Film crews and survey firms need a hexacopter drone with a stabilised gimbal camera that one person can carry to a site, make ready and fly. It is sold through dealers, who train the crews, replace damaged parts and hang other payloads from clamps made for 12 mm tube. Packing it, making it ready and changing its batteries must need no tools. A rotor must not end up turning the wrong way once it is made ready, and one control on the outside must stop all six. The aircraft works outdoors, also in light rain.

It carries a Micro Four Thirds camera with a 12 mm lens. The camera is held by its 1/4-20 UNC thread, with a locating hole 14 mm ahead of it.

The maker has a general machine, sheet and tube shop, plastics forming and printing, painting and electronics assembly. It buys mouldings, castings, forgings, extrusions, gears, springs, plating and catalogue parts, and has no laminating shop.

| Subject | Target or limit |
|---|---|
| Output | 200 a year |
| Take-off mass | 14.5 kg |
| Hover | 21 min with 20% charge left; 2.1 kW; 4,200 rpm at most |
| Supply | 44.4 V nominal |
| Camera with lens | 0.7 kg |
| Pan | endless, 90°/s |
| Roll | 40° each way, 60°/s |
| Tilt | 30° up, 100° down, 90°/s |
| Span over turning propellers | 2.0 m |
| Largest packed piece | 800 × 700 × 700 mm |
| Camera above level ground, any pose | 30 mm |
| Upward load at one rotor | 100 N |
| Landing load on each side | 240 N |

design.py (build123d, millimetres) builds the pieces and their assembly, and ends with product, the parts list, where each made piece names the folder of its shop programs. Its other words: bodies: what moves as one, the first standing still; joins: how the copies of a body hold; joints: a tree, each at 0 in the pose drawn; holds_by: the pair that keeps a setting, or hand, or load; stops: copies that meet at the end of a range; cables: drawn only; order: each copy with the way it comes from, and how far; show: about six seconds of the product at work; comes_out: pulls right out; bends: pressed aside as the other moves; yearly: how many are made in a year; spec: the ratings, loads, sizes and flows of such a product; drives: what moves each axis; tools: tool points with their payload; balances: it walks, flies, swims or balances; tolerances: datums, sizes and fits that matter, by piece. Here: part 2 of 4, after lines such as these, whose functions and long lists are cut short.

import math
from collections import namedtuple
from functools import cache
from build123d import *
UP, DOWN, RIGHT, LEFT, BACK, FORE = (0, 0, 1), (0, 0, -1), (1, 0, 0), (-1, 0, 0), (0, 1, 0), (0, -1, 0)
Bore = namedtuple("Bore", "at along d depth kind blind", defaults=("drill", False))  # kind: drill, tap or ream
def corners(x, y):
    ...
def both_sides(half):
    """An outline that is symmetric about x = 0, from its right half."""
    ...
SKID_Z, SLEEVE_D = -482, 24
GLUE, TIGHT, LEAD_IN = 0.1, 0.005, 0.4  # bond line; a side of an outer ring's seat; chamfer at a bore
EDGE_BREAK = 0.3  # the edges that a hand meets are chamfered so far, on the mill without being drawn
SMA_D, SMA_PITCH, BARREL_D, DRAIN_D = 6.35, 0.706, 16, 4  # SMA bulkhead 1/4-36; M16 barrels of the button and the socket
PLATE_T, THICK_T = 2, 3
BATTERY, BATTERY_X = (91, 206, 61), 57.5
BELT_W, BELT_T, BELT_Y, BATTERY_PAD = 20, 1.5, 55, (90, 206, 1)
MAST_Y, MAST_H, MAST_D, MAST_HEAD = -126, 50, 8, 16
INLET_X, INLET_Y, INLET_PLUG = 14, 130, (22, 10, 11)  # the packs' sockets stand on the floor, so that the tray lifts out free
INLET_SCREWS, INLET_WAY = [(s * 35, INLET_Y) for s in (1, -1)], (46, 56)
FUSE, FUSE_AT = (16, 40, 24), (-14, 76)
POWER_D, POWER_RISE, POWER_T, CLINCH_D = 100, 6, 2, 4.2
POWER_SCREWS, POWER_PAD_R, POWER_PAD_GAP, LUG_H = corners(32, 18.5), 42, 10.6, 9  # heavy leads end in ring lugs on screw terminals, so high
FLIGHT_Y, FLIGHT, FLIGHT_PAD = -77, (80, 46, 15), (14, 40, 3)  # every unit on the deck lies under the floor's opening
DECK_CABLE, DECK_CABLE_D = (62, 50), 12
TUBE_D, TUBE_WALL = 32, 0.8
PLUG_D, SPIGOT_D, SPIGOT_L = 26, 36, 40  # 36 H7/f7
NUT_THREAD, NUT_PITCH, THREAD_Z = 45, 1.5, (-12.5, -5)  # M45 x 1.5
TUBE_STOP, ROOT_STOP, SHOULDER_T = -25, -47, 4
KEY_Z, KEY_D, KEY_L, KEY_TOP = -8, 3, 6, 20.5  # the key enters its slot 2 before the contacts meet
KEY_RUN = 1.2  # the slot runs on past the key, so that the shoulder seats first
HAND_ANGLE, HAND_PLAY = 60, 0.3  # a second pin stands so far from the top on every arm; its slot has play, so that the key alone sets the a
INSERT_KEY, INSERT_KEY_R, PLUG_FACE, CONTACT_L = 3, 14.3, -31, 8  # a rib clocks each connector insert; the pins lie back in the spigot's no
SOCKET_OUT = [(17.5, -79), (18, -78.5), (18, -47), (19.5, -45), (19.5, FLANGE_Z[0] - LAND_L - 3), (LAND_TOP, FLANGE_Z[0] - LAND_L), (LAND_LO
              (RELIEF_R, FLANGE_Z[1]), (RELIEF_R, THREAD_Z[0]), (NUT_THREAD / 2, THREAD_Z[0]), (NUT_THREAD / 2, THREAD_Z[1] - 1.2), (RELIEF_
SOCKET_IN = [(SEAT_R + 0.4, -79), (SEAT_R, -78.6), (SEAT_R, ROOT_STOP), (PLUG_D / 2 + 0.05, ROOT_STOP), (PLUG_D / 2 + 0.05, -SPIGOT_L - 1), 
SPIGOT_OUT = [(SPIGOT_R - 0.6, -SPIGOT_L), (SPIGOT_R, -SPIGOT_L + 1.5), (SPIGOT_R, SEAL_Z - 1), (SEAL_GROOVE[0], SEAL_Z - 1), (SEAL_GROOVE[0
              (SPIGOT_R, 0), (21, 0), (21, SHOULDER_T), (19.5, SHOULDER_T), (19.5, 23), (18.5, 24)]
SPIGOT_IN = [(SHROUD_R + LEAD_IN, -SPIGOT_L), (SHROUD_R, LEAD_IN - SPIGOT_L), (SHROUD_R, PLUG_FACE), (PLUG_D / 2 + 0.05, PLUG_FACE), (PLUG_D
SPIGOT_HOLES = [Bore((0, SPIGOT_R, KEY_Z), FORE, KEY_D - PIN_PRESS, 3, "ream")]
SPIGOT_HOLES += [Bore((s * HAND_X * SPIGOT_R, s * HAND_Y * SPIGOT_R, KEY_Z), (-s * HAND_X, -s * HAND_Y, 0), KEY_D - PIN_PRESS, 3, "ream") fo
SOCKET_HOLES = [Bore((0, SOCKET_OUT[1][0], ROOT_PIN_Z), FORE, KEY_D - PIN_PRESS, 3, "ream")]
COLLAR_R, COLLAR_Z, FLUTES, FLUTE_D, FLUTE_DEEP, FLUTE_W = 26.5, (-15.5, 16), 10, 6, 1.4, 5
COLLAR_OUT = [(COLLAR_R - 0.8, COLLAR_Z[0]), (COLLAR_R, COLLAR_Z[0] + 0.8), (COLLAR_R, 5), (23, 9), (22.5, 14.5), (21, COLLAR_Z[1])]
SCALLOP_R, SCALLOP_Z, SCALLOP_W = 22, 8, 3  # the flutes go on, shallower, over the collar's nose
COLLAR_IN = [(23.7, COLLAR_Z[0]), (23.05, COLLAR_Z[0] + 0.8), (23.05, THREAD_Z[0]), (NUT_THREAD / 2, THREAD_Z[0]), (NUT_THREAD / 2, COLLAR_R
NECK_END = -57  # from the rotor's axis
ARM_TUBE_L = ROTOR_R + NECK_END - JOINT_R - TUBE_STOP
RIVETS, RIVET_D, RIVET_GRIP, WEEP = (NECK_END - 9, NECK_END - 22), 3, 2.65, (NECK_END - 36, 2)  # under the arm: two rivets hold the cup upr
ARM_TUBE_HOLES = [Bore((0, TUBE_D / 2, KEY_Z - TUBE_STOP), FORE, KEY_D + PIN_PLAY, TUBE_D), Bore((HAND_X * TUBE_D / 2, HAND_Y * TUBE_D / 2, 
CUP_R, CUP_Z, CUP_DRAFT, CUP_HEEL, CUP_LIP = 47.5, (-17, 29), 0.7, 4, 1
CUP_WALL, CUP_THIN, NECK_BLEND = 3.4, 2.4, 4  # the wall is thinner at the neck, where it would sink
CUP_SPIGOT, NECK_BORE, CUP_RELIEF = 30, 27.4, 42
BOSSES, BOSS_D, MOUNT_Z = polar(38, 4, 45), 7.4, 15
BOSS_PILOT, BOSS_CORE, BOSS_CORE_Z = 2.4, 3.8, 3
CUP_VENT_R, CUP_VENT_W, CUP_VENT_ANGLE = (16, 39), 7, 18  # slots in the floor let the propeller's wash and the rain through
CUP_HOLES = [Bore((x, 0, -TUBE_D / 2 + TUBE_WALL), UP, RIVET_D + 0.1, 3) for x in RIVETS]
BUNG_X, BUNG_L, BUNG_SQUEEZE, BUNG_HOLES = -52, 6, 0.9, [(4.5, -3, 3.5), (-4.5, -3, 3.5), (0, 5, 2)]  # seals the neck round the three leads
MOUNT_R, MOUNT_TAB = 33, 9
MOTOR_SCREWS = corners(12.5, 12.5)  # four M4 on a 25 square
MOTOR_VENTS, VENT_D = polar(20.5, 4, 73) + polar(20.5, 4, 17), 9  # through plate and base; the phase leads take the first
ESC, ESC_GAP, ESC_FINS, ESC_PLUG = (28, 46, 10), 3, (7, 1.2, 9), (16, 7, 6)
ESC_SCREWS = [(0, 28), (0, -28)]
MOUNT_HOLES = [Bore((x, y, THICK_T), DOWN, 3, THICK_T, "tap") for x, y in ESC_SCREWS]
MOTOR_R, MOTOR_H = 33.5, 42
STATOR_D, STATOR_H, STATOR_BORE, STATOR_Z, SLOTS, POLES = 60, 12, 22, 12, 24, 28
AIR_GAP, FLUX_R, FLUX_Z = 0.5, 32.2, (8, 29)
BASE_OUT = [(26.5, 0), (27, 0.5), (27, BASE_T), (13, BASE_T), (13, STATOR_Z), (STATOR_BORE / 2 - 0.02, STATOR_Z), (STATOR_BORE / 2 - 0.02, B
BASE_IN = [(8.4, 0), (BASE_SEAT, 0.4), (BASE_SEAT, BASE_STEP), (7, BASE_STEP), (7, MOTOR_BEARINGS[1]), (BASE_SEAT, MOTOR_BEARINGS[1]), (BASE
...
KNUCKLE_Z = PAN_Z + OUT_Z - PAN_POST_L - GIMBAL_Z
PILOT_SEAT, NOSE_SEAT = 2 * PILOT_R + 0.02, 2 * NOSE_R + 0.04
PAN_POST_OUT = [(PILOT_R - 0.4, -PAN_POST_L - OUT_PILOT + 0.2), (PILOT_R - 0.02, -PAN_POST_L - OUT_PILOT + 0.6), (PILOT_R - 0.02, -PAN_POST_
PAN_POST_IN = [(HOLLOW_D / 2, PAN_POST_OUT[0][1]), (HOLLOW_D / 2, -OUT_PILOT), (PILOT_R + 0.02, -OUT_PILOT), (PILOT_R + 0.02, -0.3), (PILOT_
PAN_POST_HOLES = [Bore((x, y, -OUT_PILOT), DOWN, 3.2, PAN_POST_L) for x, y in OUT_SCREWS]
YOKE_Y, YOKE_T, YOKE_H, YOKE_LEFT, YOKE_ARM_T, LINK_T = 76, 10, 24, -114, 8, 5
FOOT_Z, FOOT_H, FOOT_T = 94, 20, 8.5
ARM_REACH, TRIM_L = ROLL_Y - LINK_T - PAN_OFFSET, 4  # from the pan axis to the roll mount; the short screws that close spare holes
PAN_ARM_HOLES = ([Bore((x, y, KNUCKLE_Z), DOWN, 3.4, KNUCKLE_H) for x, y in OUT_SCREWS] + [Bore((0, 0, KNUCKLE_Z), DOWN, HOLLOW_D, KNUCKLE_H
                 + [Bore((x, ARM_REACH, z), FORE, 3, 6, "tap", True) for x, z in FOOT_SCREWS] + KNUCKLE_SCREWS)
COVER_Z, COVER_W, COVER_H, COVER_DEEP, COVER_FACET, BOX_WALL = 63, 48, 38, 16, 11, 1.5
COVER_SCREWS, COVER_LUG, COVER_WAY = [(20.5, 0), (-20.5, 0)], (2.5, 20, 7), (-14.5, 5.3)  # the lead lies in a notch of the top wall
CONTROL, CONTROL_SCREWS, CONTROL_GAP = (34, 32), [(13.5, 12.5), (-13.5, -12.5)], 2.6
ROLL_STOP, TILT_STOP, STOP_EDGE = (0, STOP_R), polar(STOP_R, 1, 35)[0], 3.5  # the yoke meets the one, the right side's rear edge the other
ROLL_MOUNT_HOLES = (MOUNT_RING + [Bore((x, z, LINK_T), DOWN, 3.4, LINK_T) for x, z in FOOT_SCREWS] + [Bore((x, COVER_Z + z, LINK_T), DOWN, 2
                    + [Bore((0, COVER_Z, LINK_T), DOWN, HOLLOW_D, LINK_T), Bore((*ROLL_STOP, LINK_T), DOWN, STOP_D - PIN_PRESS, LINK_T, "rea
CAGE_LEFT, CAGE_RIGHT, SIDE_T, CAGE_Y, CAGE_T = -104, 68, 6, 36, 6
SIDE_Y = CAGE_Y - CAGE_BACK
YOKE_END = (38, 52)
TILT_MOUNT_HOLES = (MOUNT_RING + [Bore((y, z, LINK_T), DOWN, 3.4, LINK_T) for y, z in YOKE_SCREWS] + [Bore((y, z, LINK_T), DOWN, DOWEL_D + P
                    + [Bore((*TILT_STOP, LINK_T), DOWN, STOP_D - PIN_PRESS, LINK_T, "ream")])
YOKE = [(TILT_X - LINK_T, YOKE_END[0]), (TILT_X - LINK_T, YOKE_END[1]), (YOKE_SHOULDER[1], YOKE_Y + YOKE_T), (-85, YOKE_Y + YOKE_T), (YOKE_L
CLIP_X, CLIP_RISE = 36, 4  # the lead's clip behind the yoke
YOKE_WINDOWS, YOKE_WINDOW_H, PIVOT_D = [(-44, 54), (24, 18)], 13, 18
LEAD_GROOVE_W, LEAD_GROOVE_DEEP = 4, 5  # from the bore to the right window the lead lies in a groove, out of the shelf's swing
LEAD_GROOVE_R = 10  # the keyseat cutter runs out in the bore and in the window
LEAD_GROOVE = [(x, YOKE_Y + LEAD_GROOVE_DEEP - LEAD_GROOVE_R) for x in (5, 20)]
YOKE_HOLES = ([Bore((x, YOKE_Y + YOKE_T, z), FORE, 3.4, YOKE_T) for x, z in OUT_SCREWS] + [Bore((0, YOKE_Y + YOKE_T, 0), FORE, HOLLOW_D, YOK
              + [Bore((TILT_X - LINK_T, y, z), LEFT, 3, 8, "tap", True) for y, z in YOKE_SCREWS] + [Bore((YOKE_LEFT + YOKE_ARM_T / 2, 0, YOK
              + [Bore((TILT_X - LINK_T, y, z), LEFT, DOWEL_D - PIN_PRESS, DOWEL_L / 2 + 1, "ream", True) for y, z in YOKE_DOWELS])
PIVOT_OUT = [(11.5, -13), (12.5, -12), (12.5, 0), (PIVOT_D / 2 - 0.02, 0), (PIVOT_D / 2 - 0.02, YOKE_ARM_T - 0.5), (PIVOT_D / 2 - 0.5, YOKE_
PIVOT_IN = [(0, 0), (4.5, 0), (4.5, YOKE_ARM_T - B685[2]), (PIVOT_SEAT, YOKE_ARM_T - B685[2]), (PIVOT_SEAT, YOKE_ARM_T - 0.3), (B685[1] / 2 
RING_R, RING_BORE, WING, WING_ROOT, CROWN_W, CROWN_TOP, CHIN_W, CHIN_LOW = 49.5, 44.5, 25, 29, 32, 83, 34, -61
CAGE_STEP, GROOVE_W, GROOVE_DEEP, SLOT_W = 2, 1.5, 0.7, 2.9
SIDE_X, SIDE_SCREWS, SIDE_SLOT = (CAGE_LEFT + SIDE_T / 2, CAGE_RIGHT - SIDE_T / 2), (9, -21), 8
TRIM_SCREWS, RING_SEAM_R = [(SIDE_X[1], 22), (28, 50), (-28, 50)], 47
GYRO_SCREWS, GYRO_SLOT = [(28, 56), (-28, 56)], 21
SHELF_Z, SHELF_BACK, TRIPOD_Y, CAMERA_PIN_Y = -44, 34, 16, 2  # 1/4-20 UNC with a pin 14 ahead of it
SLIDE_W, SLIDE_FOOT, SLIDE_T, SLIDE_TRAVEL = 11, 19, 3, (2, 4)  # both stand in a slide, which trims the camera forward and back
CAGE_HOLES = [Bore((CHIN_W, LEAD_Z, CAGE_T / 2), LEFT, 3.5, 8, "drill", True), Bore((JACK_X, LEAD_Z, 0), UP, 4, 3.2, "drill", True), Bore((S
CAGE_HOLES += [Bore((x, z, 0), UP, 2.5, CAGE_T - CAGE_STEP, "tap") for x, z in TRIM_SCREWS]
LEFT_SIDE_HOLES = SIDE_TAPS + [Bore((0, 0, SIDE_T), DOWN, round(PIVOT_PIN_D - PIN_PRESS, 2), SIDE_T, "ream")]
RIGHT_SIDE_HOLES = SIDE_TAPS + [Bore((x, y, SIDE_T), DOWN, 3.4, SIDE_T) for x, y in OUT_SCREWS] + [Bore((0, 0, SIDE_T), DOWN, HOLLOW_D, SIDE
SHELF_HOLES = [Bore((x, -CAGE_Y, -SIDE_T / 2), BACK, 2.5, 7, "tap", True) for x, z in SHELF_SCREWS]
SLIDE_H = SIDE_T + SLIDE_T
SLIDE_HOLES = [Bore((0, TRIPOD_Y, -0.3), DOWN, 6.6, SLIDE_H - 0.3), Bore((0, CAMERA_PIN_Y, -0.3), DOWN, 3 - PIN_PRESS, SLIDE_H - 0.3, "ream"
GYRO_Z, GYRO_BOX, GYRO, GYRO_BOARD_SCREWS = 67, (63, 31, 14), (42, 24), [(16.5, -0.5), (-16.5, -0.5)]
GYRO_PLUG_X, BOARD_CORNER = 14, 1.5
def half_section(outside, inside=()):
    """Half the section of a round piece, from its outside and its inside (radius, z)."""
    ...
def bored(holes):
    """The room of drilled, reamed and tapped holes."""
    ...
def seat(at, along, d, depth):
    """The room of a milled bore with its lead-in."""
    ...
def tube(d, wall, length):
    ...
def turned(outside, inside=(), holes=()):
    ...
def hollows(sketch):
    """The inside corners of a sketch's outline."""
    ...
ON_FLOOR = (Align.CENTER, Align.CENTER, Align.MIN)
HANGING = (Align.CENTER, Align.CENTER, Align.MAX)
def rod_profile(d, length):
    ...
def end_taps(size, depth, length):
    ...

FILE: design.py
PILLAR_OUT, PILLAR_HOLES = rod_profile(PILLAR_D, PILLAR_L), end_taps(5, 13, PILLAR_L)
POST_OUT, POST_HOLES = rod_profile(POST_D, POST_L), end_taps(3, 9, POST_L)
MAST_OUT = [(MAST_D / 2 - 0.3, 0), (MAST_D / 2, 0.3), (MAST_D / 2, MAST_H - 6), (MAST_HEAD / 2, MAST_H - 2), (MAST_HEAD / 2, MAST_H)]
MAST_HOLES = end_taps(3, 8, MAST_H)[:1]


def make_pillar():
    return turned(PILLAR_OUT, holes=PILLAR_HOLES)


def make_centre_post():
    return turned(POST_OUT, holes=POST_HOLES)


def make_antenna_mast():
    return turned(MAST_OUT, holes=MAST_HOLES)


def make_power_board():
    with BuildPart() as board:
        with BuildSketch():
            Circle(POWER_D / 2)
            with Locations(*POWER_SCREWS):
                Circle(1.6, mode=Mode.SUBTRACT)
        extrude(amount=POWER_T)
    return board.part


# ================================================================ arms
def keyway(start, end):
    """The room of the slot that clocks a connector insert."""
    return Solid.make_box(INSERT_KEY_R, INSERT_KEY, end - start, Plane((0, -INSERT_KEY / 2, start)))


def arm_socket(turn):
    """A socket whose second slot stands so far round from the key's, and admits only arms of its own hand."""
    with BuildPart() as socket:
        revolve(half_section(SOCKET_OUT, SOCKET_IN), axis=Axis.Z)
        for angle, play in ((0, 0.06), (turn, 2 * HAND_PLAY)):
            with BuildSketch(Plane.XZ.rotated((0, 0, angle)).offset(-SPIGOT_D / 2 + 1)):
                SlotCenterToCenter(2 * (KEY_RUN - KEY_Z), KEY_D + play, rotation=90)
            extrude(amount=-6, mode=Mode.SUBTRACT)  # the slots of the key and the second pin
        add([keyway(ROOT_STOP, -SPIGOT_L - 1), *bored(SOCKET_HOLES)], mode=Mode.SUBTRACT)
    return socket.part


def make_arm_socket_cw():
    return arm_socket(HAND_ANGLE)


def make_arm_socket_ccw():
    return arm_socket(HAND_ANGLE + 180)


def make_arm_spigot():
    with BuildPart() as spigot:
        revolve(half_section(SPIGOT_OUT, SPIGOT_IN), axis=Axis.Z)
        add([keyway(PLUG_FACE, TUBE_STOP), *bored(SPIGOT_HOLES)], mode=Mode.SUBTRACT)
    return spigot.part


def flute(radius, width):
    """One hollow between the collar's grip ribs, seen along the arm."""
    with BuildSketch() as cut:
        with Locations((radius + FLUTE_D / 2, 0)):
            SlotCenterToCenter(width, FLUTE_D, rotation=90)
    return cut.sketch


def make_collar():
    with BuildPart() as collar:
        revolve(half_section(COLLAR_OUT, COLLAR_IN), axis=Axis.Z)
        for radius, width, start in ((COLLAR_R - FLUTE_DEEP, FLUTE_W, THREAD_Z[0]), (SCALLOP_R, SCALLOP_W, SCALLOP_Z)):
            with BuildSketch(Plane.XY.offset(start)):
                with PolarLocations(0, FLUTES):
                    add(flute(radius, width))
            extrude(amount=COLLAR_Z[1] - start, mode=Mode.SUBTRACT)
    return collar.part


def make_arm_tube():
    with BuildPart() as arm:
        add(tube(TUBE_D, TUBE_WALL, ARM_TUBE_L))
        add(bored(ARM_TUBE_HOLES), mode=Mode.SUBTRACT)
    return arm.part


CUP_LEAN = math.tan(math.radians(CUP_DRAFT))


def cup_room():
    """The plain inside of the cup."""
    floor, top = CUP_Z[0] + CUP_THIN, CUP_Z[1]
    cone = lambda wall: Solid.make_cone(CUP_R - wall - (top - floor) * CUP_LEAN, CUP_R - wall, top - floor, Plane.XY.offset(floor))
    with BuildPart() as room:
        add(cone(CUP_WALL))
        fillet(room.edges().group_by(Axis.Z)[0], CUP_LIP)
        with BuildSketch(Plane.XY.offset(floor + CUP_LIP + 1)):
            with Locations((-CUP_R, 0)):
                Rectangle(20, CUP_RELIEF)
        relief = extrude(amount=top - floor, taper=-CUP_DRAFT, mode=Mode.PRIVATE)
        add(relief & cone(CUP_THIN))
    return room.part


def neck_radius(x):
    return NECK_BORE / 2 - (x - NECK_END + CUP_SPIGOT) * CUP_LEAN


def neck_bore():
    """The way for the leads, which a side core forms."""
    start, end = NECK_END - CUP_SPIGOT, -CUP_R + 13
    return Solid.make_cone(neck_radius(start), neck_radius(end), end - start, Plane.YZ.offset(start))


def cup_pins():
    """The bosses' cores and the vents, formed from below."""
    cores = [Solid.make_cone(BOSS_CORE / 2 + 0.3, BOSS_CORE / 2, BOSS_CORE_Z - CUP_Z[0], Plane((x, y, CUP_Z[0]))) for x, y in BOSSES]
    with BuildPart() as vents:
        with BuildSketch(Plane.XY.offset(CUP_Z[0])):
            Circle(CUP_VENT_W)
            for angle in (CUP_VENT_ANGLE, -CUP_VENT_ANGLE):
                with PolarLocations(sum(CUP_VENT_R) / 2, len(BOSSES), angle):
                    SlotOverall(CUP_VENT_R[1] - CUP_VENT_R[0], CUP_VENT_W)
        extrude(amount=CUP_THIN, taper=3)
    return cores + vents.solids()


def cup_moulding():
    low, top = CUP_Z
    floor = low + CUP_THIN
    with BuildPart() as cup:
        revolve(half_section([(CUP_R - (top + 30) * CUP_LEAN, -30), (CUP_R, top)]), axis=Axis.Z)
        with Locations(Plane.YZ.offset(NECK_END)):
            Cylinder(TUBE_D / 2, 20, align=ON_FLOOR)
        fillet([e for e in cup.edges().filter_by(GeomType.BSPLINE) if e.center().X < 0], NECK_BLEND)
        split(bisect_by=Plane.XY.offset(low), keep=Keep.TOP)
        fillet(cup.edges().group_by(Axis.Z)[0], CUP_HEEL)
        with Locations(Plane.YZ.offset(NECK_END)):
            spigot = TUBE_D / 2 - TUBE_WALL - GLUE / 2
            Cone(spigot - CUP_SPIGOT * CUP_LEAN * 0.8, spigot, CUP_SPIGOT, align=HANGING)
        chamfer(cup.edges().group_by(Axis.X)[0], 0.5)
        fillet(cup.edges().group_by(Axis.Z)[-1], CUP_LIP)
        add(cup_room(), mode=Mode.SUBTRACT)
        with Locations(*[(x, y, floor) for x, y in BOSSES]):
            Cone(BOSS_D / 2 + 0.2, BOSS_D / 2 - 0.2, MOUNT_Z - floor, align=ON_FLOOR)
        with BuildSketch(Plane.XY.offset(floor)):
            with PolarLocations(CUP_R - 4.5, len(BOSSES), 45):
                Rectangle(5, 2)
        extrude(amount=MOUNT_Z - floor - 1, taper=CUP_DRAFT)  # ribs tie the bosses to the wall
        with Locations(*[(x, y, BOSS_CORE_Z) for x, y in BOSSES]):
            Cone(BOSS_PILOT / 2 - 0.06, BOSS_PILOT / 2 + 0.06, MOUNT_Z - BOSS_CORE_Z, align=ON_FLOOR, mode=Mode.SUBTRACT)
        add([neck_bore(), *cup_pins()], mode=Mode.SUBTRACT)
    return cup.part


def make_motor_cup():
    with BuildPart() as cup:
        add(cup_moulding())
        add(bored(CUP_HOLES), mode=Mode.SUBTRACT)
    return cup.part


def make_motor_plate():
    with BuildPart() as plate:
        with BuildSketch():
            Circle(MOUNT_R)
            for angle in (45, 135):
                SlotCenterToCenter(2 * math.hypot(*BOSSES[0]), MOUNT_TAB, rotation=angle)
            Circle(5.5, mode=Mode.SUBTRACT)
            with Locations(*BOSSES):
                Circle(1.6, mode=Mode.SUBTRACT)
            with Locations(*MOTOR_SCREWS):
                Circle(2.25, mode=Mode.SUBTRACT)
            with Locations(*MOTOR_VENTS):
                Circle(VENT_D / 2, mode=Mode.SUBTRACT)
        extrude(amount=THICK_T)
        add(bored(MOUNT_HOLES), mode=Mode.SUBTRACT)
    return plate.part


def make_motor_base():
    return turned(BASE_OUT, BASE_IN, BASE_HOLES)


def make_motor_bell():
    with BuildPart() as bell:
        revolve(half_section(BELL_OUT, BELL_IN), axis=Axis.Z)
        with BuildSketch(Plane.XY.offset(MOTOR_H)):
            with PolarLocations(BELL_VENT_R, 2):
                SlotOverall(*BELL_VENT, rotation=90)
        extrude(amount=BELL_IN[1][1] - MOTOR_H, mode=Mode.SUBTRACT)
        with BuildSketch(Plane.XY.offset(CEILING)):
            Circle(BELL_POCKET_R[1])
            Circle(BELL_POCKET_R[0], mode=Mode.SUBTRACT)
        extrude(amount=MOTOR_H - BELL_WEB - CEILING, mode=Mode.SUBTRACT)
        add(bored(BELL_HOLES), mode=Mode.SUBTRACT)
    return bell.part


def make_flux_ring():
    return turned(FLUX_OUT, FLUX_IN)


def make_motor_shaft():
    return turned(SHAFT_OUT, holes=SHAFT_HOLES)


# ================================================================ landing gear
def make_leg_bridge():
    with BuildPart() as bridge:
        with BuildSketch(Plane.XZ) as front:
            Polygon(*BRIDGE, align=None)
            fillet([v for v in front.vertices() if abs(v.X) < BRIDGE_BLOCK], 6)
        extrude(amount=BRIDGE_T / 2, both=True)
        with Locations((0, BRIDGE_WEB, 0)):
            Box(2 * BRIDGE_BLOCK, 2 * (BRIDGE_T - BRIDGE_WEB), 80, mode=Mode.SUBTRACT)  # the web is thinner between the sockets
        add(bored(BRIDGE_HOLES), mode=Mode.SUBTRACT)
    return bridge.part


LEG_WAY = Vector(math.cos(math.radians(STRUT_ANGLE)), 0, -math.sin(math.radians(STRUT_ANGLE)))
LEG_ACROSS = Vector(-LEG_WAY.Z, 0, LEG_WAY.X)
KNEE = Vector(STRUT_KNEE - STRUT_START, 0, 0)
STRUT_HOLES = [Bore((PILLAR_X - STRUT_START, 0, STRUT_D / 2), DOWN, 5.5, STRUT_D), Bore((CROSS_X - STRUT_START, -STRUT_D / 2, 0), BACK, 3.4, STRUT_D),
               Bore(tuple(KNEE + LEG_WAY * (STRUT_REACH - TEE_BOLT) + LEG_ACROSS * STRUT_D / 2), tuple(-LEG_ACROSS), 3.4, STRUT_D)]


def make_strut():
    foot = KNEE + LEG_WAY * (STRUT_REACH - TEE_SEAT)
    with BuildPart() as strut:
        with BuildLine() as path:
            FilletPolyline((0, 0, 0), KNEE, foot, radius=STRUT_BEND)
        with BuildSketch(Plane.YZ):
            Circle(STRUT_D / 2)
            Circle(STRUT_D / 2 - STRUT_WALL, mode=Mode.SUBTRACT)
        sweep(path=path.line)
        add(bored(STRUT_HOLES), mode=Mode.SUBTRACT)
    return strut.part


FILLER_D, FILLER_L = STRUT_D - 2 * STRUT_WALL - GLUE, 28
FILLER_OUT = rod_profile(FILLER_D, FILLER_L)
FILLER_HOLES = [Bore((0, FILLER_D / 2, PILLAR_X - STRUT_START), FORE, 5.5, FILLER_D), Bore((FILLER_D / 2, 0, CROSS_X - STRUT_START), LEFT, 3.4, FILLER_D)]


def make_strut_plug():  # fills the strut where the bolts clamp across it
    return turned(FILLER_OUT, holes=FILLER_HOLES)


def make_tee():
    """The strut's socket stands along z, and the skid runs along y."""
    with BuildPart() as tee:
        Cylinder(TEE_D / 2 - 1.5, TEE_L, rotation=(90, 0, 0))
        revolve(half_section([(6, 0), (TEE_D / 2, TEE_SEAT), (TEE_D / 2, TEE_TOP - 1), (TEE_D / 2 - 0.7, TEE_TOP)]), axis=Axis.Z)
        with Locations((0, 0, TEE_BOLT)):
            Cylinder(4, TEE_GRIP, rotation=(0, 90, 0))  # seats for the bolt's head and nut
        with Locations((0, 0, TEE_SEAT)):
            Cylinder(STRUT_D / 2 + 0.15, TEE_TOP, align=ON_FLOOR, mode=Mode.SUBTRACT)
        Cylinder(SKID_D / 2 + GLUE, TEE_L, rotation=(90, 0, 0), mode=Mode.SUBTRACT)
        with Locations((0, 0, TEE_BOLT)):
            Cylinder(1.7, 2 * TEE_D, rotation=(0, 90, 0), mode=Mode.SUBTRACT)
    return tee.part


def make_skid():
    return tube(SKID_D, SKID_WALL, SKID_L)


def make_skid_sleeve():
    r, step = SLEEVE_D / 2, SLEEVE_L / (SLEEVE_RIBS + 1)
    ribs = [point for k in range(1, SLEEVE_RIBS + 1) for point in ((r, k * step - 1), (r - 0.6, k * step), (r, k * step + 1))]
    return turned([(r - 3, 0), (r, 4), *ribs, (r, SLEEVE_L - 0.5), (r - 0.5, SLEEVE_L)], [(SKID_D / 2, 0), (SKID_D / 2, SLEEVE_L)])


SKID_CAP_OUT = [(SLEEVE_D / 2 - 0.5, 0), (SLEEVE_D / 2 - 0.5, CAP_T - 1), (SLEEVE_D / 2 - 1.5, CAP_T)]
SKID_CAP_IN = [(SKID_D / 2 + 0.45, 0), (SKID_D / 2 + 0.05, 0.4), (SKID_D / 2 + 0.05, CAP_T)]


def make_skid_cap():
    return turned(SKID_CAP_OUT, SKID_CAP_IN)


RAIL_OUT, RAIL_BORE_R = rod_profile(RAIL_D, RAIL_L), RAIL_D / 2 - RAIL_WALL
RAIL_IN = [(RAIL_BORE_R + EDGE_BREAK, 0), (RAIL_BORE_R, EDGE_BREAK), (RAIL_BORE_R, RAIL_L - EDGE_BREAK), (RAIL_BORE_R + EDGE_BREAK, RAIL_L)]


def make_rail():
    return turned(RAIL_OUT, RAIL_IN)


def make_rail_hanger():
    with BuildPart() as hanger:
        with BuildSketch() as face:
            Polygon(*both_sides([(CLAMP_W / 2, CLAMP_GAP), (CLAMP_W / 2, 10), (10, 14), (10, HANGER_H)]), align=None)
            fillet([v for v in face.vertices() if 5 < v.Y < 20], 4)
            Circle(RAIL_D / 2, mode=Mode.SUBTRACT)
            with Locations((5, 15.5), (-5, 15.5)):
                SlotOverall(9, 5, rotation=90, mode=Mode.SUBTRACT)
        extrude(amount=CLAMP_T)
        add(bored(HANGER_HOLES), mode=Mode.SUBTRACT)
    return hanger.part


def make_rail_cap():
    with BuildPart() as cap:
        with BuildSketch():
            Rectangle(CLAMP_W, 2 * CLAMP_EAR)
            Circle(CLAMP_R)
            split(bisect_by=Plane.XZ.offset(-CLAMP_GAP), keep=Keep.BOTTOM)
            Circle(RAIL_D / 2, mode=Mode.SUBTRACT)
        extrude(amount=CLAMP_T)
        add(bored(RAIL_CAP_HOLES), mode=Mode.SUBTRACT)
    return cap.part


# ================================================================ gimbal
def make_damper_bracket():
    with BuildPart() as bracket:
        with BuildSketch() as face:
            Polygon(*both_sides([(CLAMP_W / 2, CLAMP_GAP), (CLAMP_W / 2, 10), (8.5, 14), (8.5, BRACKET_H)]), align=None)
            fillet([v for v in face.vertices() if 5 < v.Y < 20], 4)
            Circle(RAIL_D / 2, mode=Mode.SUBTRACT)
            with Locations((0, BRACKET_H - 6)):
                RectangleRounded(4.6, 6, 2.1, mode=Mode.SUBTRACT)
        extrude(amount=CLAMP_T)
        with BuildSketch(Plane.XY.offset(CLAMP_T)):
            with Locations((0, 20)):
                RectangleRounded(12, 20, 2.5)
        extrude(amount=-4, mode=Mode.SUBTRACT)
        add(bored(BRACKET_HOLES), mode=Mode.SUBTRACT)
    return bracket.part


def make_damper_plate():
    with BuildPart() as plate:
        with BuildSketch():
            Polygon(*BALLS[:2], (7, -3), (-7, -3), align=None)
            Polygon(BALLS[0], BALLS[2], BALLS[1], align=None)
            offset(amount=BALL_D / 2)
            with Locations(*BALLS):
                Circle(BALL_NECK / 2, mode=Mode.SUBTRACT)
            with Locations((BRACKET_SCREW, 0), (-BRACKET_SCREW, 0)):
                Circle(1.45, mode=Mode.SUBTRACT)
        extrude(amount=THICK_T)
    return plate.part


BALL_SEATS = [(sx * (RAIL_X + x), sy * (BRACKET_Y + y)) for sx, sy in corners(1, 1) for x, y in BALLS]


def make_gimbal_plate():
    """An X that carries the pan drum, and rests on the rubber balls."""
    (inner, far), (outer, _), (middle, near) = BALL_SEATS[:3]
    with BuildPart() as plate:
        with BuildSketch() as flat:
            quarter = [(24, 8), (middle, near), (outer, far), (inner, far), (10, 23)]
            half = [(x, -y) for x, y in reversed(quarter)] + quarter
            Polygon(*both_sides(half), align=None)
            offset(amount=BALL_D / 2)
            fillet(hollows(flat), 6)
            Circle(NOSE_R + 0.1, mode=Mode.SUBTRACT)
            with Locations(*BALL_SEATS):
                Circle(BALL_NECK / 2, mode=Mode.SUBTRACT)
            with Locations(*DRUM_SCREWS):
                Circle(1.45, mode=Mode.SUBTRACT)
        extrude(amount=THICK_T)
    return plate.part


def make_long_drum():
    return turned(*drum_profile(LONG), drum_holes(LONG))


def make_short_drum():
    return turned(*drum_profile(SHORT), drum_holes(SHORT))


def make_long_hollow_shaft():
    return turned(*hollow_shaft_profile(LONG), OUT_HOLES)


def make_short_hollow_shaft():
    return turned(*hollow_shaft_profile(SHORT), OUT_HOLES)

def make_drum_cap():
    return turned(DRUM_CAP_OUT, DRUM_CAP_IN, DRUM_CAP_HOLES)


def make_driver_board():
    with BuildPart() as board:
        with BuildSketch():
            Circle(DRIVER_D / 2)
            Circle(DRIVER_HOLE / 2, mode=Mode.SUBTRACT)
            with Locations((0, DRIVER_D / 2)):
                SlotOverall(DRIVER_D - 2 * CLOCK_NOTCH[1], CLOCK_NOTCH[0], rotation=90, mode=Mode.SUBTRACT)
        extrude(amount=BOARD_T)
    return board.part


def make_slip_ring_stay():
    """A sleeve, open along one side for the leads, whose foot fits the flat of the slip ring's hub."""
    bore, foot = SLIP_HUB_D / 2 + 0.1, SLIP_Z[2] - STAY_Z
    with BuildPart() as stay:
        with BuildSketch():
            Circle(DRIVER_HOLE / 2 - GLUE)
            Circle(bore, mode=Mode.SUBTRACT)
            Rectangle(DRIVER_HOLE, LEAD_D + 0.4, align=(Align.MAX, Align.CENTER), mode=Mode.SUBTRACT)
        extrude(amount=DRIVER_Z + LONG + BOARD_T - STAY_Z)
        with Locations((SLIP_FLAT + 0.1 + 0.6, 0, 0)):
            Box(1.2, 2 * bore, foot, align=ON_FLOOR)
    return stay.part


def make_pan_post():
    return turned(PAN_POST_OUT, PAN_POST_IN, PAN_POST_HOLES)


def make_pan_arm():
    half, end = KNUCKLE / 2, ARM_REACH
    top, low = FOOT_Z + FOOT_H / 2, FOOT_Z - FOOT_H / 2
    beam = [(half, KNUCKLE_Z), (-half, KNUCKLE_Z), (-half, KNUCKLE_Z - KNUCKLE_H), (half + 4, KNUCKLE_Z - KNUCKLE_H), (end - FOOT_T, low), (end, low), (end, top), (end - FOOT_T - 3, top)]
    head, foot = Vector(half + 2, KNUCKLE_Z - KNUCKLE_H / 2), Vector(end - FOOT_T - 1.5, FOOT_Z)
    start, stop = head + (foot - head) * 0.14, head + (foot - head) * 0.86
    with BuildPart() as arm:
        with BuildSketch(Plane.YZ) as side:
            Polygon(*beam, align=None)
            fillet(hollows(side), 7)
            with Locations((start + stop) / 2):
                SlotCenterToCenter((stop - start).length, 6.5, rotation=math.degrees(math.atan2(stop.Y - start.Y, stop.X - start.X)), mode=Mode.SUBTRACT)
        extrude(amount=BEAM_T / 2, both=True)
        with Locations((0, 0, KNUCKLE_Z)):
            Box(KNUCKLE, KNUCKLE, KNUCKLE_H, align=HANGING)
        add(seat((0, 0, KNUCKLE_Z), DOWN, PILOT_SEAT, OUT_PILOT), mode=Mode.SUBTRACT)
        with Locations((0, end - FOOT_T / 2, FOOT_Z)):
            Box(KNUCKLE, FOOT_T, FOOT_H)
        add(bored(PAN_ARM_HOLES), mode=Mode.SUBTRACT)
    return arm.part


def make_roll_mount():
    with BuildPart() as mount:
        with BuildSketch() as flat:
            Circle(DRUM_R + 1)
            with Locations((0, (COVER_Z + COVER_H / 2) / 2)):
                RectangleRounded(COVER_W, COVER_Z + COVER_H / 2, 2)
            with Locations((0, FOOT_Z - 5)):
                RectangleRounded(KNUCKLE, FOOT_H + 10, 2)
            fillet(hollows(flat), 3.5)
            with Locations((0, 37)):
                SlotOverall(32, 8, mode=Mode.SUBTRACT)
        extrude(amount=LINK_T)
        add([seat((0, 0, 0), UP, NOSE_SEAT, LINK_T), *bored(ROLL_MOUNT_HOLES)], mode=Mode.SUBTRACT)
    return mount.part


def make_controller_cover():
    """The faceted box on the pan arm; it is open at z = 0."""
    plan = both_sides([(COVER_W / 2, 0), (COVER_W / 2, COVER_DEEP - 6), (COVER_FACET, COVER_DEEP)])
    with BuildPart() as cover:
        with BuildSketch(Plane.XZ):
            Polygon(*plan, align=None)
        extrude(amount=COVER_H / 2, both=True)
        offset(amount=-BOX_WALL, openings=cover.faces().sort_by(Axis.Z)[0], kind=Kind.INTERSECTION)
        with Locations(((COVER_W + COVER_LUG[0]) / 2, 0), (-(COVER_W + COVER_LUG[0]) / 2, 0)):
            Box(*COVER_LUG, align=ON_FLOOR)
        chamfer([e for e in cover.edges().filter_by(Axis.Z) if abs(e.center().X) > COVER_W / 2 + 1], 2)
        with Locations(*COVER_SCREWS):
            Cylinder(2.6, COVER_DEEP - 6, align=ON_FLOOR)
            Cylinder(0.9, 8.5, align=ON_FLOOR, mode=Mode.SUBTRACT)
        with Locations(*[(x, y, CONTROL_GAP + BOARD_T) for x, y in CONTROL_SCREWS]):
            Cylinder(2.3, 9.3, align=ON_FLOOR)
            Cylinder(0.9, 7, align=ON_FLOOR, mode=Mode.SUBTRACT)
        with BuildSketch(Plane.XZ.offset(-COVER_H / 2)):
            with Locations((COVER_WAY[0], 0)):
                SlotCenterToCenter(2 * COVER_WAY[1], LEAD_D + 0.2, rotation=90)
        extrude(amount=BOX_WALL, mode=Mode.SUBTRACT)  # way for the lead
    return cover.part


def screwed_board(size, screws):
    with BuildPart() as board:
        with BuildSketch():
            RectangleRounded(*size, BOARD_CORNER)
            with Locations(*screws):
                Circle(1.1, mode=Mode.SUBTRACT)
        extrude(amount=BOARD_T)
    return board.part


def make_controller_board():
    return screwed_board(CONTROL, CONTROL_SCREWS)


def make_gyro_board():
    return screwed_board(GYRO, GYRO_BOARD_SCREWS)


def make_yoke():
    with BuildPart() as yoke:
        with BuildSketch() as plan:
            Polygon(*YOKE, align=None)
            fillet([v for v in plan.vertices() if 0 < v.Y and v.X < 70 and v.Y != YOKE_END[0]], 10)
        extrude(amount=YOKE_H / 2, both=True)
        fillet(yoke.edges().filter_by(Axis.X).group_by(Axis.Y)[0], YOKE_H / 2 - 0.01)
        with BuildSketch(Plane.XZ.offset(-YOKE_Y - YOKE_T)):
            for x, length in YOKE_WINDOWS:
                with Locations((x, 0)):
                    SlotOverall(length, YOKE_WINDOW_H)
        extrude(amount=YOKE_T, mode=Mode.SUBTRACT)
        with BuildSketch():
            start, end = LEAD_GROOVE
            SlotCenterPoint((Vector(start) + Vector(end)) / 2, end, 2 * LEAD_GROOVE_R)
        extrude(amount=LEAD_GROOVE_W / 2, both=True, mode=Mode.SUBTRACT)
        add([seat((0, YOKE_Y + YOKE_T, 0), FORE, PILOT_SEAT, OUT_PILOT), seat((YOKE_LEFT, 0, 0), RIGHT, PIVOT_D, YOKE_ARM_T)], mode=Mode.SUBTRACT)
        add(bored(YOKE_HOLES), mode=Mode.SUBTRACT)
    return yoke.part


def make_tilt_mount():
    with BuildPart() as mount:
        with BuildSketch() as flat:
            Circle(DRUM_R + 1)
            Rectangle(YOKE_END[1], YOKE_H, align=(Align.MIN, Align.CENTER))
            fillet(hollows(flat), 8)
        extrude(amount=LINK_T)
        add([seat((0, 0, LINK_T), DOWN, NOSE_SEAT, LINK_T), *bored(TILT_MOUNT_HOLES)], mode=Mode.SUBTRACT)
    return mount.part


def make_pivot_housing():
    with BuildPart() as housing:
        revolve(half_section(PIVOT_OUT, PIVOT_IN), axis=Axis.Z)
    return housing.part


def cage_seams():
    """The lines round and across the panels of the left wing, the crown and the chin."""
    root, end, low, high, half = -RING_R - 1, CAGE_LEFT + 8.5, RING_R + 1, CROWN_TOP - 2, CROWN_W - 9.5
    wing = [((root, s * 10), (end, s * 9)) for s in (1, -1)] + [((root, s * (WING + 1)), (end, s * (WING - 2))) for s in (1, -1)] + [((root, -WING - 1), (root, WING + 1))]
    crown = [((-half, z), (half, z)) for z in (low + (high - low) * k / 6 for k in range(7))] + [((s * half, low), (s * half, high)) for s in (1, -1)]
    return wing + crown + [((2 - CHIN_W, CHIN_LOW + 3), (CHIN_W - 2, CHIN_LOW + 3))]


def make_cage_front():
    left, right = CAGE_LEFT - 1, CAGE_RIGHT + 1
    outline = [(CROWN_W, CROWN_TOP), (-CROWN_W, CROWN_TOP), (-CROWN_W, 44), (-46, WING_ROOT), (left, WING), (left, -WING), (-46, -WING_ROOT), (-CHIN_W, -42), (-CHIN_W, CHIN_LOW),
               (CHIN_W, CHIN_LOW), (CHIN_W, -42), (46, -WING_ROOT), (right, -WING), (right, WING), (46, WING_ROOT), (CROWN_W, 44)]
    with BuildPart() as cage:
        with BuildSketch() as front:
            Polygon(*outline, align=None)
            fillet(hollows(front), 5)
            fillet([v for v in front.vertices() if abs(v.Y) > 55 or abs(v.X) > 60], 2)
            Circle(RING_BORE, mode=Mode.SUBTRACT)
            with Locations(*[(x, z + SIDE_SLOT / 2) for x in SIDE_X for z in SIDE_SCREWS]):
                SlotCenterToCenter(SIDE_SLOT, SLOT_W, rotation=90, mode=Mode.SUBTRACT)  # slots to balance the camera
            with Locations(*[(x, z + GYRO_SLOT / 2) for x, z in GYRO_SCREWS]):
                SlotCenterToCenter(GYRO_SLOT, SLOT_W, rotation=90, mode=Mode.SUBTRACT)
        extrude(amount=CAGE_T)
        with BuildSketch(Plane.XY.offset(CAGE_T)):  # the panels stand proud of the screwed flanges
            with Locations((CAGE_LEFT - 3, 0)):
                Rectangle(20, 80)
            with Locations((RING_R + 15, 0)):
                Rectangle(30, 80)
            with Locations((CROWN_W + 2, RING_R + 18), (-CROWN_W - 2, RING_R + 18)):
                RectangleRounded(19, 45, 3.5)
        extrude(amount=-CAGE_STEP, mode=Mode.SUBTRACT)
        with BuildSketch(Plane.XY.offset(CAGE_T)):
            Circle(RING_SEAM_R + GROOVE_W / 2)
            Circle(RING_SEAM_R - GROOVE_W / 2, mode=Mode.SUBTRACT)
            for start, end in cage_seams():
                SlotCenterPoint((Vector(start) + Vector(end)) / 2, end, GROOVE_W)
        extrude(amount=-GROOVE_DEEP, mode=Mode.SUBTRACT)
        add(bored(CAGE_HOLES), mode=Mode.SUBTRACT)
    return cage.part


def make_left_side():
    with BuildPart() as side:
        with BuildSketch() as flat:
            Polygon((-SIDE_Y, -WING), (-SIDE_Y + 12, -WING), (13, -10), (13, 10), (-SIDE_Y + 12, WING), (-SIDE_Y, WING), align=None)
            fillet([v for v in flat.vertices() if v.X > -SIDE_Y], 9)
        extrude(amount=SIDE_T)
        add(bored(LEFT_SIDE_HOLES), mode=Mode.SUBTRACT)
    return side.part


def make_right_side():
    with BuildPart() as side:
        with BuildSketch() as flat:
            with Locations((STOP_EDGE, 0)):
                Rectangle(SIDE_Y + STOP_EDGE, 2 * WING, align=(Align.MAX, Align.CENTER))
            fillet(flat.vertices().group_by(Axis.X)[-1], 1.5)
            Circle(13)
            fillet(hollows(flat), 3.5)
        extrude(amount=SIDE_T)
        add([seat((0, 0, SIDE_T), DOWN, PILOT_SEAT, OUT_PILOT), *bored(RIGHT_SIDE_HOLES)], mode=Mode.SUBTRACT)
    return side.part


def slide_outline(width, travel=(0, 0)):
    with BuildSketch() as plan:
        ends = Vector(0, CAMERA_PIN_Y - travel[0]), Vector(0, TRIPOD_Y + travel[1])
        SlotCenterPoint((ends[0] + ends[1]) / 2, ends[1], width)
    return plan.sketch


def make_camera_shelf():
    with BuildPart() as shelf:
        with BuildSketch() as plan:
            Polygon(*both_sides([(CHIN_W, -CAGE_Y), (CHIN_W, -12), (16, SHELF_BACK)]), align=None)
            fillet([v for v in plan.vertices() if v.Y > -CAGE_Y], 6)
            with Locations((0, -20)):
                RectangleRounded(40, 18, 5, mode=Mode.SUBTRACT)
            add(slide_outline(SLIDE_W + 0.1, SLIDE_TRAVEL), mode=Mode.SUBTRACT)
        extrude(amount=-SIDE_T)
        add(bored(SHELF_HOLES), mode=Mode.SUBTRACT)
    return shelf.part


def make_camera_slide():
    """Its tongue runs in the shelf's slot, and the camera's screw draws its foot up against the shelf."""
    with BuildPart() as slide:
        extrude(Plane.XY.offset(-SLIDE_H) * slide_outline(SLIDE_FOOT), SLIDE_T)
        extrude(Plane.XY.offset(-SIDE_T) * slide_outline(SLIDE_W), SIDE_T - 0.3)
        add(bored(SLIDE_HOLES), mode=Mode.SUBTRACT)
    return slide.part


def make_gyro_housing():
    """The box behind the cage's crown; it is open at z = 0."""
    with BuildPart() as housing:
        with BuildSketch():
            RectangleRounded(*GYRO_BOX[:2], 2)
        extrude(amount=-GYRO_BOX[2])
        offset(amount=-BOX_WALL, openings=housing.faces().sort_by(Axis.Z)[-1])
        with Locations(*[(x, z - GYRO_Z) for x, z in GYRO_SCREWS]):
            Box(6, 7, GYRO_BOX[2] - 1, align=HANGING)
            Cylinder(0.9, 9, align=HANGING, mode=Mode.SUBTRACT)
        with Locations(*[(x, y, 1 - GYRO_BOX[2]) for x, y in GYRO_BOARD_SCREWS]):
            Cylinder(2.4, 5.5, align=ON_FLOOR)
        with Locations(*[(x, y, 1 - GYRO_BOX[2]) for x, y in GYRO_BOARD_SCREWS]):
            Cylinder(0.9, 5.5, align=ON_FLOOR, mode=Mode.SUBTRACT)
        with Locations((GYRO_PLUG_X, -GYRO_BOX[1] / 2, -2), (-GYRO_PLUG_X, -GYRO_BOX[1] / 2, -2)):
            Box(12, 6, 9, mode=Mode.SUBTRACT)  # ways for the leads
    return housing.part


# ================================================================ bought pieces, modelled to their sizes
HEADS = {"ISO4762": {2.5: (4.5, 2.5, 2), 3: (5.5, 3, 2.5), 4: (7, 4, 3), 5: (8.5, 5, 4)}, "ISO7380": {2.5: (4.7, 1.4, 1.5), 3: (5.7, 1.65, 2), 4: (7.6, 2.2, 2.5), 5: (9.5, 2.75, 3)},
         "TAPPING": {2.2: (4.2, 1.8, 1.5), 2.9: (5.5, 2.4, 2)}}  # across, high, key


@cache
def make_screw(standard, d, length):
    across, high, key = HEADS[standard][d]
    crown = [(across / 2, 0.9 * high), (0.46 * across, high)] if standard == "ISO4762" else [(across / 2, 0.15 * high), (0.45 * across, 0.4 * high), (0.24 * across, high)]
    tip = [(0.1 * d, -length), (d / 2, 0.8 * d - length)] if standard == "TAPPING" else [(0.38 * d, -length), (d / 2, 0.12 * d - length)]
    with BuildPart() as screw:
        revolve(half_section([*tip, (d / 2, 0), (across / 2, 0), *crown]), axis=Axis.Z)
        with BuildSketch(Plane.XY.offset(high)):
            RegularPolygon(key / 2, 6, major_radius=False)
        extrude(amount=-0.55 * high, mode=Mode.SUBTRACT)
    return screw.part


def make_hexagon(length, bore=3, stud=0):
    """An M3 nut or standoff."""
    with BuildPart() as piece:
        with BuildSketch():
            RegularPolygon(2.75, 6, major_radius=False)
        extrude(amount=length)
        with Locations((0, 0, length)):
            Hole(bore / 2, 7 if stud else None)
        if stud:
            Cylinder(bore / 2, stud, align=HANGING)
    return piece.part


def make_pin(d, length):
    return turned(rod_profile(d, length))


def make_grooved_pin():
    r = CLOCK_D / 2
    return turned([(r - 0.2, -CLOCK_L), (r, 0.4 - CLOCK_L), (r, 0), (1.2, 0), (0.9, 0.55), (0.4, 0.8)])


def make_blind_rivet():
    r, back = RIVET_D / 2, -RIVET_GRIP
    return turned([(r + 0.1, back - 3), (2.15, back - 1.2), (1.9, back - 0.2), (r, back), (r, 0), (3.15, 0), (3.15, 0.45), (2, 1.05), (1, 1.3)], [(1, back - 3), (1, 1.3)])


def make_rivet_mandrel():
    tail = -RIVET_GRIP - 3
    return turned([(0.7, tail - 1.2), (1.4, tail - 0.5), (1.4, tail), (1, tail), (1, 0.4)])


def make_panel_nut(d, across, high):
    with BuildPart() as nut:
        with BuildSketch():
            RegularPolygon(across / 2, 6, major_radius=False, rotation=30)
            Circle(d / 2, mode=Mode.SUBTRACT)
        extrude(amount=high)
    return nut.part


def make_set_screw(d, length):
    with BuildPart() as screw:
        revolve(half_section([(0.35 * d, -length), (d / 2, 0.15 * d - length), (d / 2, 0)]), axis=Axis.Z)
        with BuildSketch():
            RegularPolygon(d / 4, 6, major_radius=False)
        extrude(amount=-length / 2, mode=Mode.SUBTRACT)
    return screw.part


def make_ring(bore, outside, width):
    return tube(outside, (outside - bore) / 2, width)


def ball_track(size, play=0):
    """The inner ring's groove."""
    _, _, width, race = size
    top, floor, half = race / 2 + play, race / 2 + play - 0.3, 0.7 - play
    return [(top, width / 2 - half), (floor, width / 2 - half / 2), (floor, width / 2 + half / 2), (top, width / 2 + half)]


def make_inner_ring(size):
    bore, _, width, race = size
    return turned([(race / 2, 0), *ball_track(size), (race / 2, width)], [(bore / 2, 0), (bore / 2, width)])


def make_outer_ring(size):
    _, outside, width, race = size
    return turned([(outside / 2, 0), (outside / 2, width)], [(outside / 2 - 1.3, 0), (outside / 2 - 1.3, 0.3), (race / 2 + 0.05, 0.3), *ball_track(size, 0.05), (race / 2 + 0.05, width - 0.3), (outside / 2 - 1.3, width - 0.3), (outside / 2 - 1.3, width)])


def make_o_ring(bore, cord):
    with BuildPart() as ring:
        Torus((bore + cord) / 2, cord / 2)
    return ring.part


def make_circlip():
    with BuildPart() as clip:
        with BuildSketch():
            with Locations((0, 0.3)):
                Circle(5)
            with Locations((2.1, -5.2), (-2.1, -5.2)):
                RectangleRounded(2.4, 3, 0.8)
            Circle(3.8, mode=Mode.SUBTRACT)
            Rectangle(1.8, 8, align=(Align.CENTER, Align.MAX), mode=Mode.SUBTRACT)
            with Locations((2.1, -5.5), (-2.1, -5.5)):
                Circle(0.6, mode=Mode.SUBTRACT)
        extrude(amount=CLIP_T)
    return clip.part


def make_stator_stack():
    with BuildPart() as stack:
        with BuildSketch():
            Circle(STATOR_D / 2)
            Circle(STATOR_D / 2 - 1.5, mode=Mode.SUBTRACT)
            with PolarLocations(STATOR_D / 2, SLOTS, 180 / SLOTS):
                Rectangle(5, 1.8, mode=Mode.SUBTRACT)
            with PolarLocations(22.5, SLOTS):
                Rectangle(13, 2.4)
            Circle(17)
            Circle(STATOR_BORE / 2 + 0.02, mode=Mode.SUBTRACT)
        extrude(amount=STATOR_H)
    return stack.part


def make_stator_coils():
    with BuildPart() as coil:
        with BuildSketch(Plane.YZ.offset(18.5)):
            with Locations((0, STATOR_H / 2)):
                SlotOverall(STATOR_H + 5.5, 4.6, rotation=90)
                Rectangle(2.4, STATOR_H, mode=Mode.SUBTRACT)
        extrude(amount=9.5)
    with BuildPart() as coils:
        with PolarLocations(0, SLOTS):
            add(coil.part)
        with Locations((0, 0, -2.5)):
            add(make_ring(35, 39, 1.5))  # the links between the coils
    return coils.part


def make_magnet_ring():
    with BuildPart() as ring:
        with BuildSketch():
            Circle(FLUX_R - 0.03)
            Circle(STATOR_D / 2 + AIR_GAP, mode=Mode.SUBTRACT)
            with PolarLocations(STATOR_D / 2 + AIR_GAP, POLES):
                Rectangle(2.6, 1.2, mode=Mode.SUBTRACT)
        extrude(amount=STATOR_H)
    return ring.part


def airfoil(radius, lead, trail, rise, angle, thick, edge):
    """A flat-bottomed blade section."""
    under = lambda y: rise + y * math.tan(math.radians(angle))
    back = [Vector(radius, y := lead + (trail - lead) * u, under(y) + edge + (thick - edge) * h) for u, h in AIRFOIL]
    nose, tail = Vector(radius, lead, under(lead)), Vector(radius, trail, under(trail))
    return Wire([Edge.make_spline(back, parameters=[u for u, h in AIRFOIL]), Edge.make_line(back[-1], tail), Edge.make_line(tail, nose), Edge.make_line(nose, back[0])])


@cache
def make_propeller_ccw():
    root, half = BLADE[0][0], BLADE[0][1]
    blade = Solid.make_loft([airfoil(*row) for row in BLADE])
    with BuildPart() as propeller:
        Box(2 * root, 2 * half, PROP_HUB_T, align=ON_FLOOR)
        with PolarLocations(0, 2):
            add(blade)
        with Locations((0, 0, PROP_HUB_T)):
            Hole(PROP_BORE / 2)
            with Locations(*PROP_SCREWS):
                Hole(1.6)
    return propeller.part


def make_propeller_cw():
    with BuildPart() as propeller:
        add(make_propeller_ccw())
        mirror(about=Plane.XZ, mode=Mode.REPLACE)
    return propeller.part


def make_speed_controller():
    """Its ears lie on z = 0; it hangs clear of the motor's plate, with its fins over the cup's vents."""
    (width, length, high), (fins, thick, deep) = ESC, ESC_FINS
    with BuildPart() as unit:
        with BuildSketch(Plane.XY.offset(-ESC_GAP)):
            RectangleRounded(width, length, 3)
        extrude(amount=-high)
        with BuildSketch(Plane.XY.offset(-ESC_GAP - high)):
            with GridLocations((width - 4) / (fins - 1), 0, fins, 1):
                Rectangle(thick, length - 4)
        extrude(amount=-deep)
        with BuildSketch(Plane.XY.offset(-ESC_GAP)):
            SlotCenterToCenter(2 * ESC_SCREWS[0][1], 8, rotation=90)
        extrude(amount=-2)
        with Locations(*ESC_SCREWS):
            Cylinder(4, ESC_GAP, align=HANGING)
            Hole(1.7, 6)
        with Locations(Plane.YZ.offset(width / 2 - ESC_PLUG[2])):
            with Locations((0, -ESC_GAP - high / 2)):
                add(make_block(*ESC_PLUG), mode=Mode.SUBTRACT)  # socket for the arm's leads
    return unit.part


def make_plug(nose, grip):
    """A keyed power plug, whose nose is a snug fit in its socket."""
    width, length, deep = nose
    with BuildPart() as plug:
        add(make_block(width + 0.06, length + 0.06, deep))
        with Locations((0, 0, deep)):
            add(make_block(width + 3, length + 2.5, grip, 3))
    return plug.part


def make_neck_bung():
    with BuildPart() as bung:
        Cone(neck_radius(BUNG_X) + BUNG_SQUEEZE, neck_radius(BUNG_X + BUNG_L) + BUNG_SQUEEZE, BUNG_L, align=ON_FLOOR)
        for x, y, d in BUNG_HOLES:
            with Locations((x, y, BUNG_L)):
                Hole(d / 2)
    return bung.part


def make_block(width, length, height, radius=2):
    with BuildPart() as block:
        with BuildSketch():
            RectangleRounded(width, length, radius)
        extrude(amount=height)
    return block.part


CONTACTS = [(6, 0, 4), (-6, 0, 4), *[(x, y, 1.5) for x, y in ((2, 8), (-2, 8), (0, -8), (0, 4.5))]]  # two for power, four for signals


def insert_rib(start, end):
    return Solid.make_box(INSERT_KEY_R - 0.2, INSERT_KEY - 0.06, end - start, Plane((0, 0.03 - INSERT_KEY / 2, start)))


def make_arm_plug():
    with BuildPart() as plug:
        revolve(half_section([(PLUG_D / 2 - 0.5, PLUG_FACE), (PLUG_D / 2, PLUG_FACE + 0.5), (PLUG_D / 2, TUBE_STOP), (14.5, TUBE_STOP), (14.5, TUBE_STOP + 2)]), axis=Axis.Z)
        add(insert_rib(PLUG_FACE + 0.5, TUBE_STOP))
        for x, y, d in CONTACTS:
            with Locations((x, y, PLUG_FACE)):
                add(turned([(d / 2 - 0.5, -CONTACT_L), (d / 2, 1 - CONTACT_L), (d / 2, 0)]))
    return plug.part


def make_arm_receptacle():
    """Its nose enters the spigot, and its contacts float behind funnels."""
    face, nose = PLUG_FACE - 0.5, PLUG_D / 2 - 0.2
    with BuildPart() as receptacle:
        revolve(half_section([(14.5, ROOT_STOP - 5), (14.5, ROOT_STOP), (PLUG_D / 2, ROOT_STOP), (PLUG_D / 2, -SPIGOT_L - 1), (nose, -SPIGOT_L - 1), (nose, face - 0.8), (nose - 0.8, face)]), axis=Axis.Z)
        add(insert_rib(ROOT_STOP, -SPIGOT_L - 1))
        for x, y, d in CONTACTS:
            with Locations((x, y, face)):
                CounterSinkHole(d / 2 + 0.1, d / 2 + 0.7, CONTACT_L + 0.5, 60)
    return receptacle.part


def make_battery():
    with BuildPart() as pack:
        Box(*BATTERY, align=ON_FLOOR)
        fillet(pack.edges().filter_by(Axis.Y), 4)
    return pack.part


def make_battery_strap():
    """A loop round the pack and the tray."""
    wide, high = BATTERY[0], BATTERY[2] + BATTERY_PAD[2] + PLATE_T
    with BuildPart() as strap:
        with BuildSketch(Plane.XZ) as loop:
            with Locations((0, high / 2 - PLATE_T)):
                Rectangle(wide + 2 * BELT_T, high + 2 * BELT_T)
                fillet(loop.vertices().group_by(Axis.Y)[-1], 4 + BELT_T)
        extrude(amount=BELT_W / 2, both=True)
        with BuildSketch(Plane.XZ) as room:
            with Locations((0, high / 2 - PLATE_T)):
                Rectangle(wide, high)
                fillet(room.vertices().group_by(Axis.Y)[-1], 4)
        extrude(amount=BELT_W / 2, both=True, mode=Mode.SUBTRACT)
    return strap.part


def make_battery_socket():
    """Two anti-spark sockets, linked in series inside."""
    width, length, deep = INLET_PLUG
    with BuildPart() as socket:
        add(make_block(2 * INLET_X + width + 6, length + 4, 20, 3))
        add(make_block(2 * INLET_SCREWS[0][0] + 8, 8, 4, 3))
        with Locations(*[(x, 0, 4) for x, y in INLET_SCREWS]):
            Hole(1.7)
        with Locations((INLET_X, 0, 20 - deep), (-INLET_X, 0, 20 - deep)):
            add(make_block(*INLET_PLUG), mode=Mode.SUBTRACT)
    return socket.part


def make_flight_controller():
    with BuildPart() as unit:
        add(make_block(*FLIGHT, 4))
        with Locations(*[(x, FLIGHT[1] / 2 - 6, FLIGHT[2]) for x in (-27, -9, 9, 27)], (-9, 6 - FLIGHT[1] / 2, FLIGHT[2])):
            Box(13, 5, 4, align=HANGING, mode=Mode.SUBTRACT)  # sockets
    return unit.part


def make_antenna(length):
    """A whip on an SMA bulkhead; z = 0 is the shell's outside."""
    return turned([(2.5, -12), (2.5, -7), (SMA_D / 2, -7), (SMA_D / 2, 0), (4.5, 0), (4.5, 16), (3.8, 20), (3.2, length - 2), (2, length)])


def make_arming_switch():
    r = BARREL_D / 2
    return turned([(3, -33), (3, -26), (r - 1, -26), (r - 1, -15), (r, -15), (r, 0), (9, 0), (9, 1.2), (8.2, 2)], [(0, -3.1), (6.1, -3.1), (6.1, 2)])


def make_arming_button():
    return turned([(6, -0.5), (6, 2), (5.7, 2.3)])


def make_gimbal_socket():
    r = BARREL_D / 2
    return turned([(6, -12), (6, -8), (r, -8), (r, 0), (10, 0), (10, 3), (7.5, 3), (7.5, 8)], [(0, 1), (6, 1), (6, 8)])


def make_gimbal_plug():
    with BuildPart() as plug:
        add(turned([(5.5, 1.2), (6, 1.7), (6, 8), (7.2, 8), (7.2, 16), (5.5, 16), (5.5, 26), (4, 27.5)]))
        with Locations(Plane.YZ):
            with Locations((0, 21.5)):
                add(turned([(5, 0), (5, 14), (3, 24)]))
    return plug.part


def make_satellite_receiver():
    return turned([(20, 0), (21, 1), (21, 9), (17, 13)])


def make_damper_ball():
    r, neck = BALL_D / 2, BALL_NECK / 2
    low = [(5, -THICK_T - 2), (6, -THICK_T - 0.5), (6, -THICK_T), (neck, -THICK_T), (neck, 0), (r - 2, 0), (r - 2, 1.5), (r - 0.6, 4), (r, BALL_H / 2)]
    hollow = [(2, -THICK_T - 2), (2, 2), (r - 3, 5), (r - 2.5, BALL_H / 2)]
    flip = lambda half: half + [(x, BALL_H - z) for x, z in reversed(half[:-1])]
    return turned(flip(low), flip(hollow))


def make_grommet():
    """An angled boot for the drum's cap, whose inner face is at z = 0; it is slit, and opens for the lead."""
    neck, top = GROMMET_D / 2, CAP_TOP + BOOT_RISE + LEAD_D / 2 + 1
    with BuildPart() as boot:
        revolve(half_section([(neck + 0.5, -0.8), (neck + 1, 0), (neck, 0), (neck, CAP_TOP), (BOOT_R, CAP_TOP), (BOOT_R, top - 1.5), (BOOT_R - 1.5, top)], [(4.2, -0.8), (4.2, top - 0.8), (0, top - 0.8), (0, top)]), axis=Axis.Z)
        with Locations((0, 0, CAP_TOP + BOOT_RISE)):
            Cylinder(LEAD_D / 2, BOOT_R + 1, rotation=(-90, 0, 0), align=ON_FLOOR, mode=Mode.SUBTRACT)
    return boot.part


def make_deck_grommet():
    neck, lip, bore = DECK_CABLE_D / 2, 8, 4
    return turned([(lip - 1, -PLATE_T - 2), (lip, -PLATE_T), (neck, -PLATE_T), (neck, 0), (lip, 0), (lip - 1, 2)], [(bore, -PLATE_T - 2), (bore, 2)])


def make_fuse_holder():
    with BuildPart() as holder:
        add(make_block(*FUSE))
        chamfer(holder.edges().group_by(Axis.Z)[-1], 1)
    return holder.part


def make_cable_clip():
    """Its pad lies on y = 0, and the lead runs along x."""
    with BuildPart() as clip:
        with BuildSketch(Plane.YZ):
            Rectangle(1.2, 12, align=(Align.MIN, Align.CENTER))
            with Locations((CLIP_RISE, 0)):
                Circle(CLIP_RISE - 0.5)
                Circle(2.4, mode=Mode.SUBTRACT)
        extrude(amount=2.5, both=True)
    return clip.part


def make_slip_ring():
    return turned(rod_profile(HOLLOW_D - GLUE, SLIP_Z[1] - SLIP_Z[0]), [(0, 6), (2.55, 6), (2.55, SLIP_Z[1] - SLIP_Z[0])])


def make_slip_ring_hub():
    start = SLIP_Z[0] + 6.05
    with BuildPart() as hub:
        revolve(half_section(rod_profile(SLIP_HUB_D, SLIP_Z[2] - start)), axis=Axis.Z)
        with Locations((SLIP_FLAT + 1, 0, STAY_Z - start)):
            Box(2, SLIP_HUB_D, SLIP_Z[2] - STAY_Z, align=ON_FLOOR, mode=Mode.SUBTRACT)
    return hub.part


def make_torque_stator(stack):
    with BuildPart() as stator:
        add(make_ring(TORQUE_ID, TORQUE_OD, stack))
        with PolarLocations(TORQUE_ID / 2, 18):
            Box(2.4, 1.2, stack, align=ON_FLOOR, mode=Mode.SUBTRACT)  # slot mouths
    return stator.part


def make_torque_windings(stack):
    outer, inner = TORQUE_OD / 2 - TORQUE_RIM, TORQUE_ID / 2 + 1.3
    with BuildPart() as windings:
        with Locations((0, 0, -TORQUE_HEAD), (0, 0, stack)):
            add(make_ring(2 * inner, 2 * outer, TORQUE_HEAD))
        with Locations((0, 0, -TORQUE_HEAD), (0, 0, stack + TORQUE_HEAD)):
            with PolarLocations((outer + inner) / 2, 18):
                Box(outer - inner + 2, 0.8, 1.5 * TORQUE_HEAD, mode=Mode.SUBTRACT)  # between the coils
    return windings.part


def make_torque_rotor(stack):
    outer = TORQUE_ID / 2 - TORQUE_GAP
    with BuildPart() as rotor:
        with Locations((0, 0, -2)):
            add(make_ring(TORQUE_BORE, 2 * outer, stack + 4))
            with PolarLocations(outer, 20):
                Box(4, 0.5, stack + 4, align=ON_FLOOR, mode=Mode.SUBTRACT)  # between the magnets
    return rotor.part


LENS_Y, LENS_L = -10, 46  # the mount's face, and the barrel ahead of it
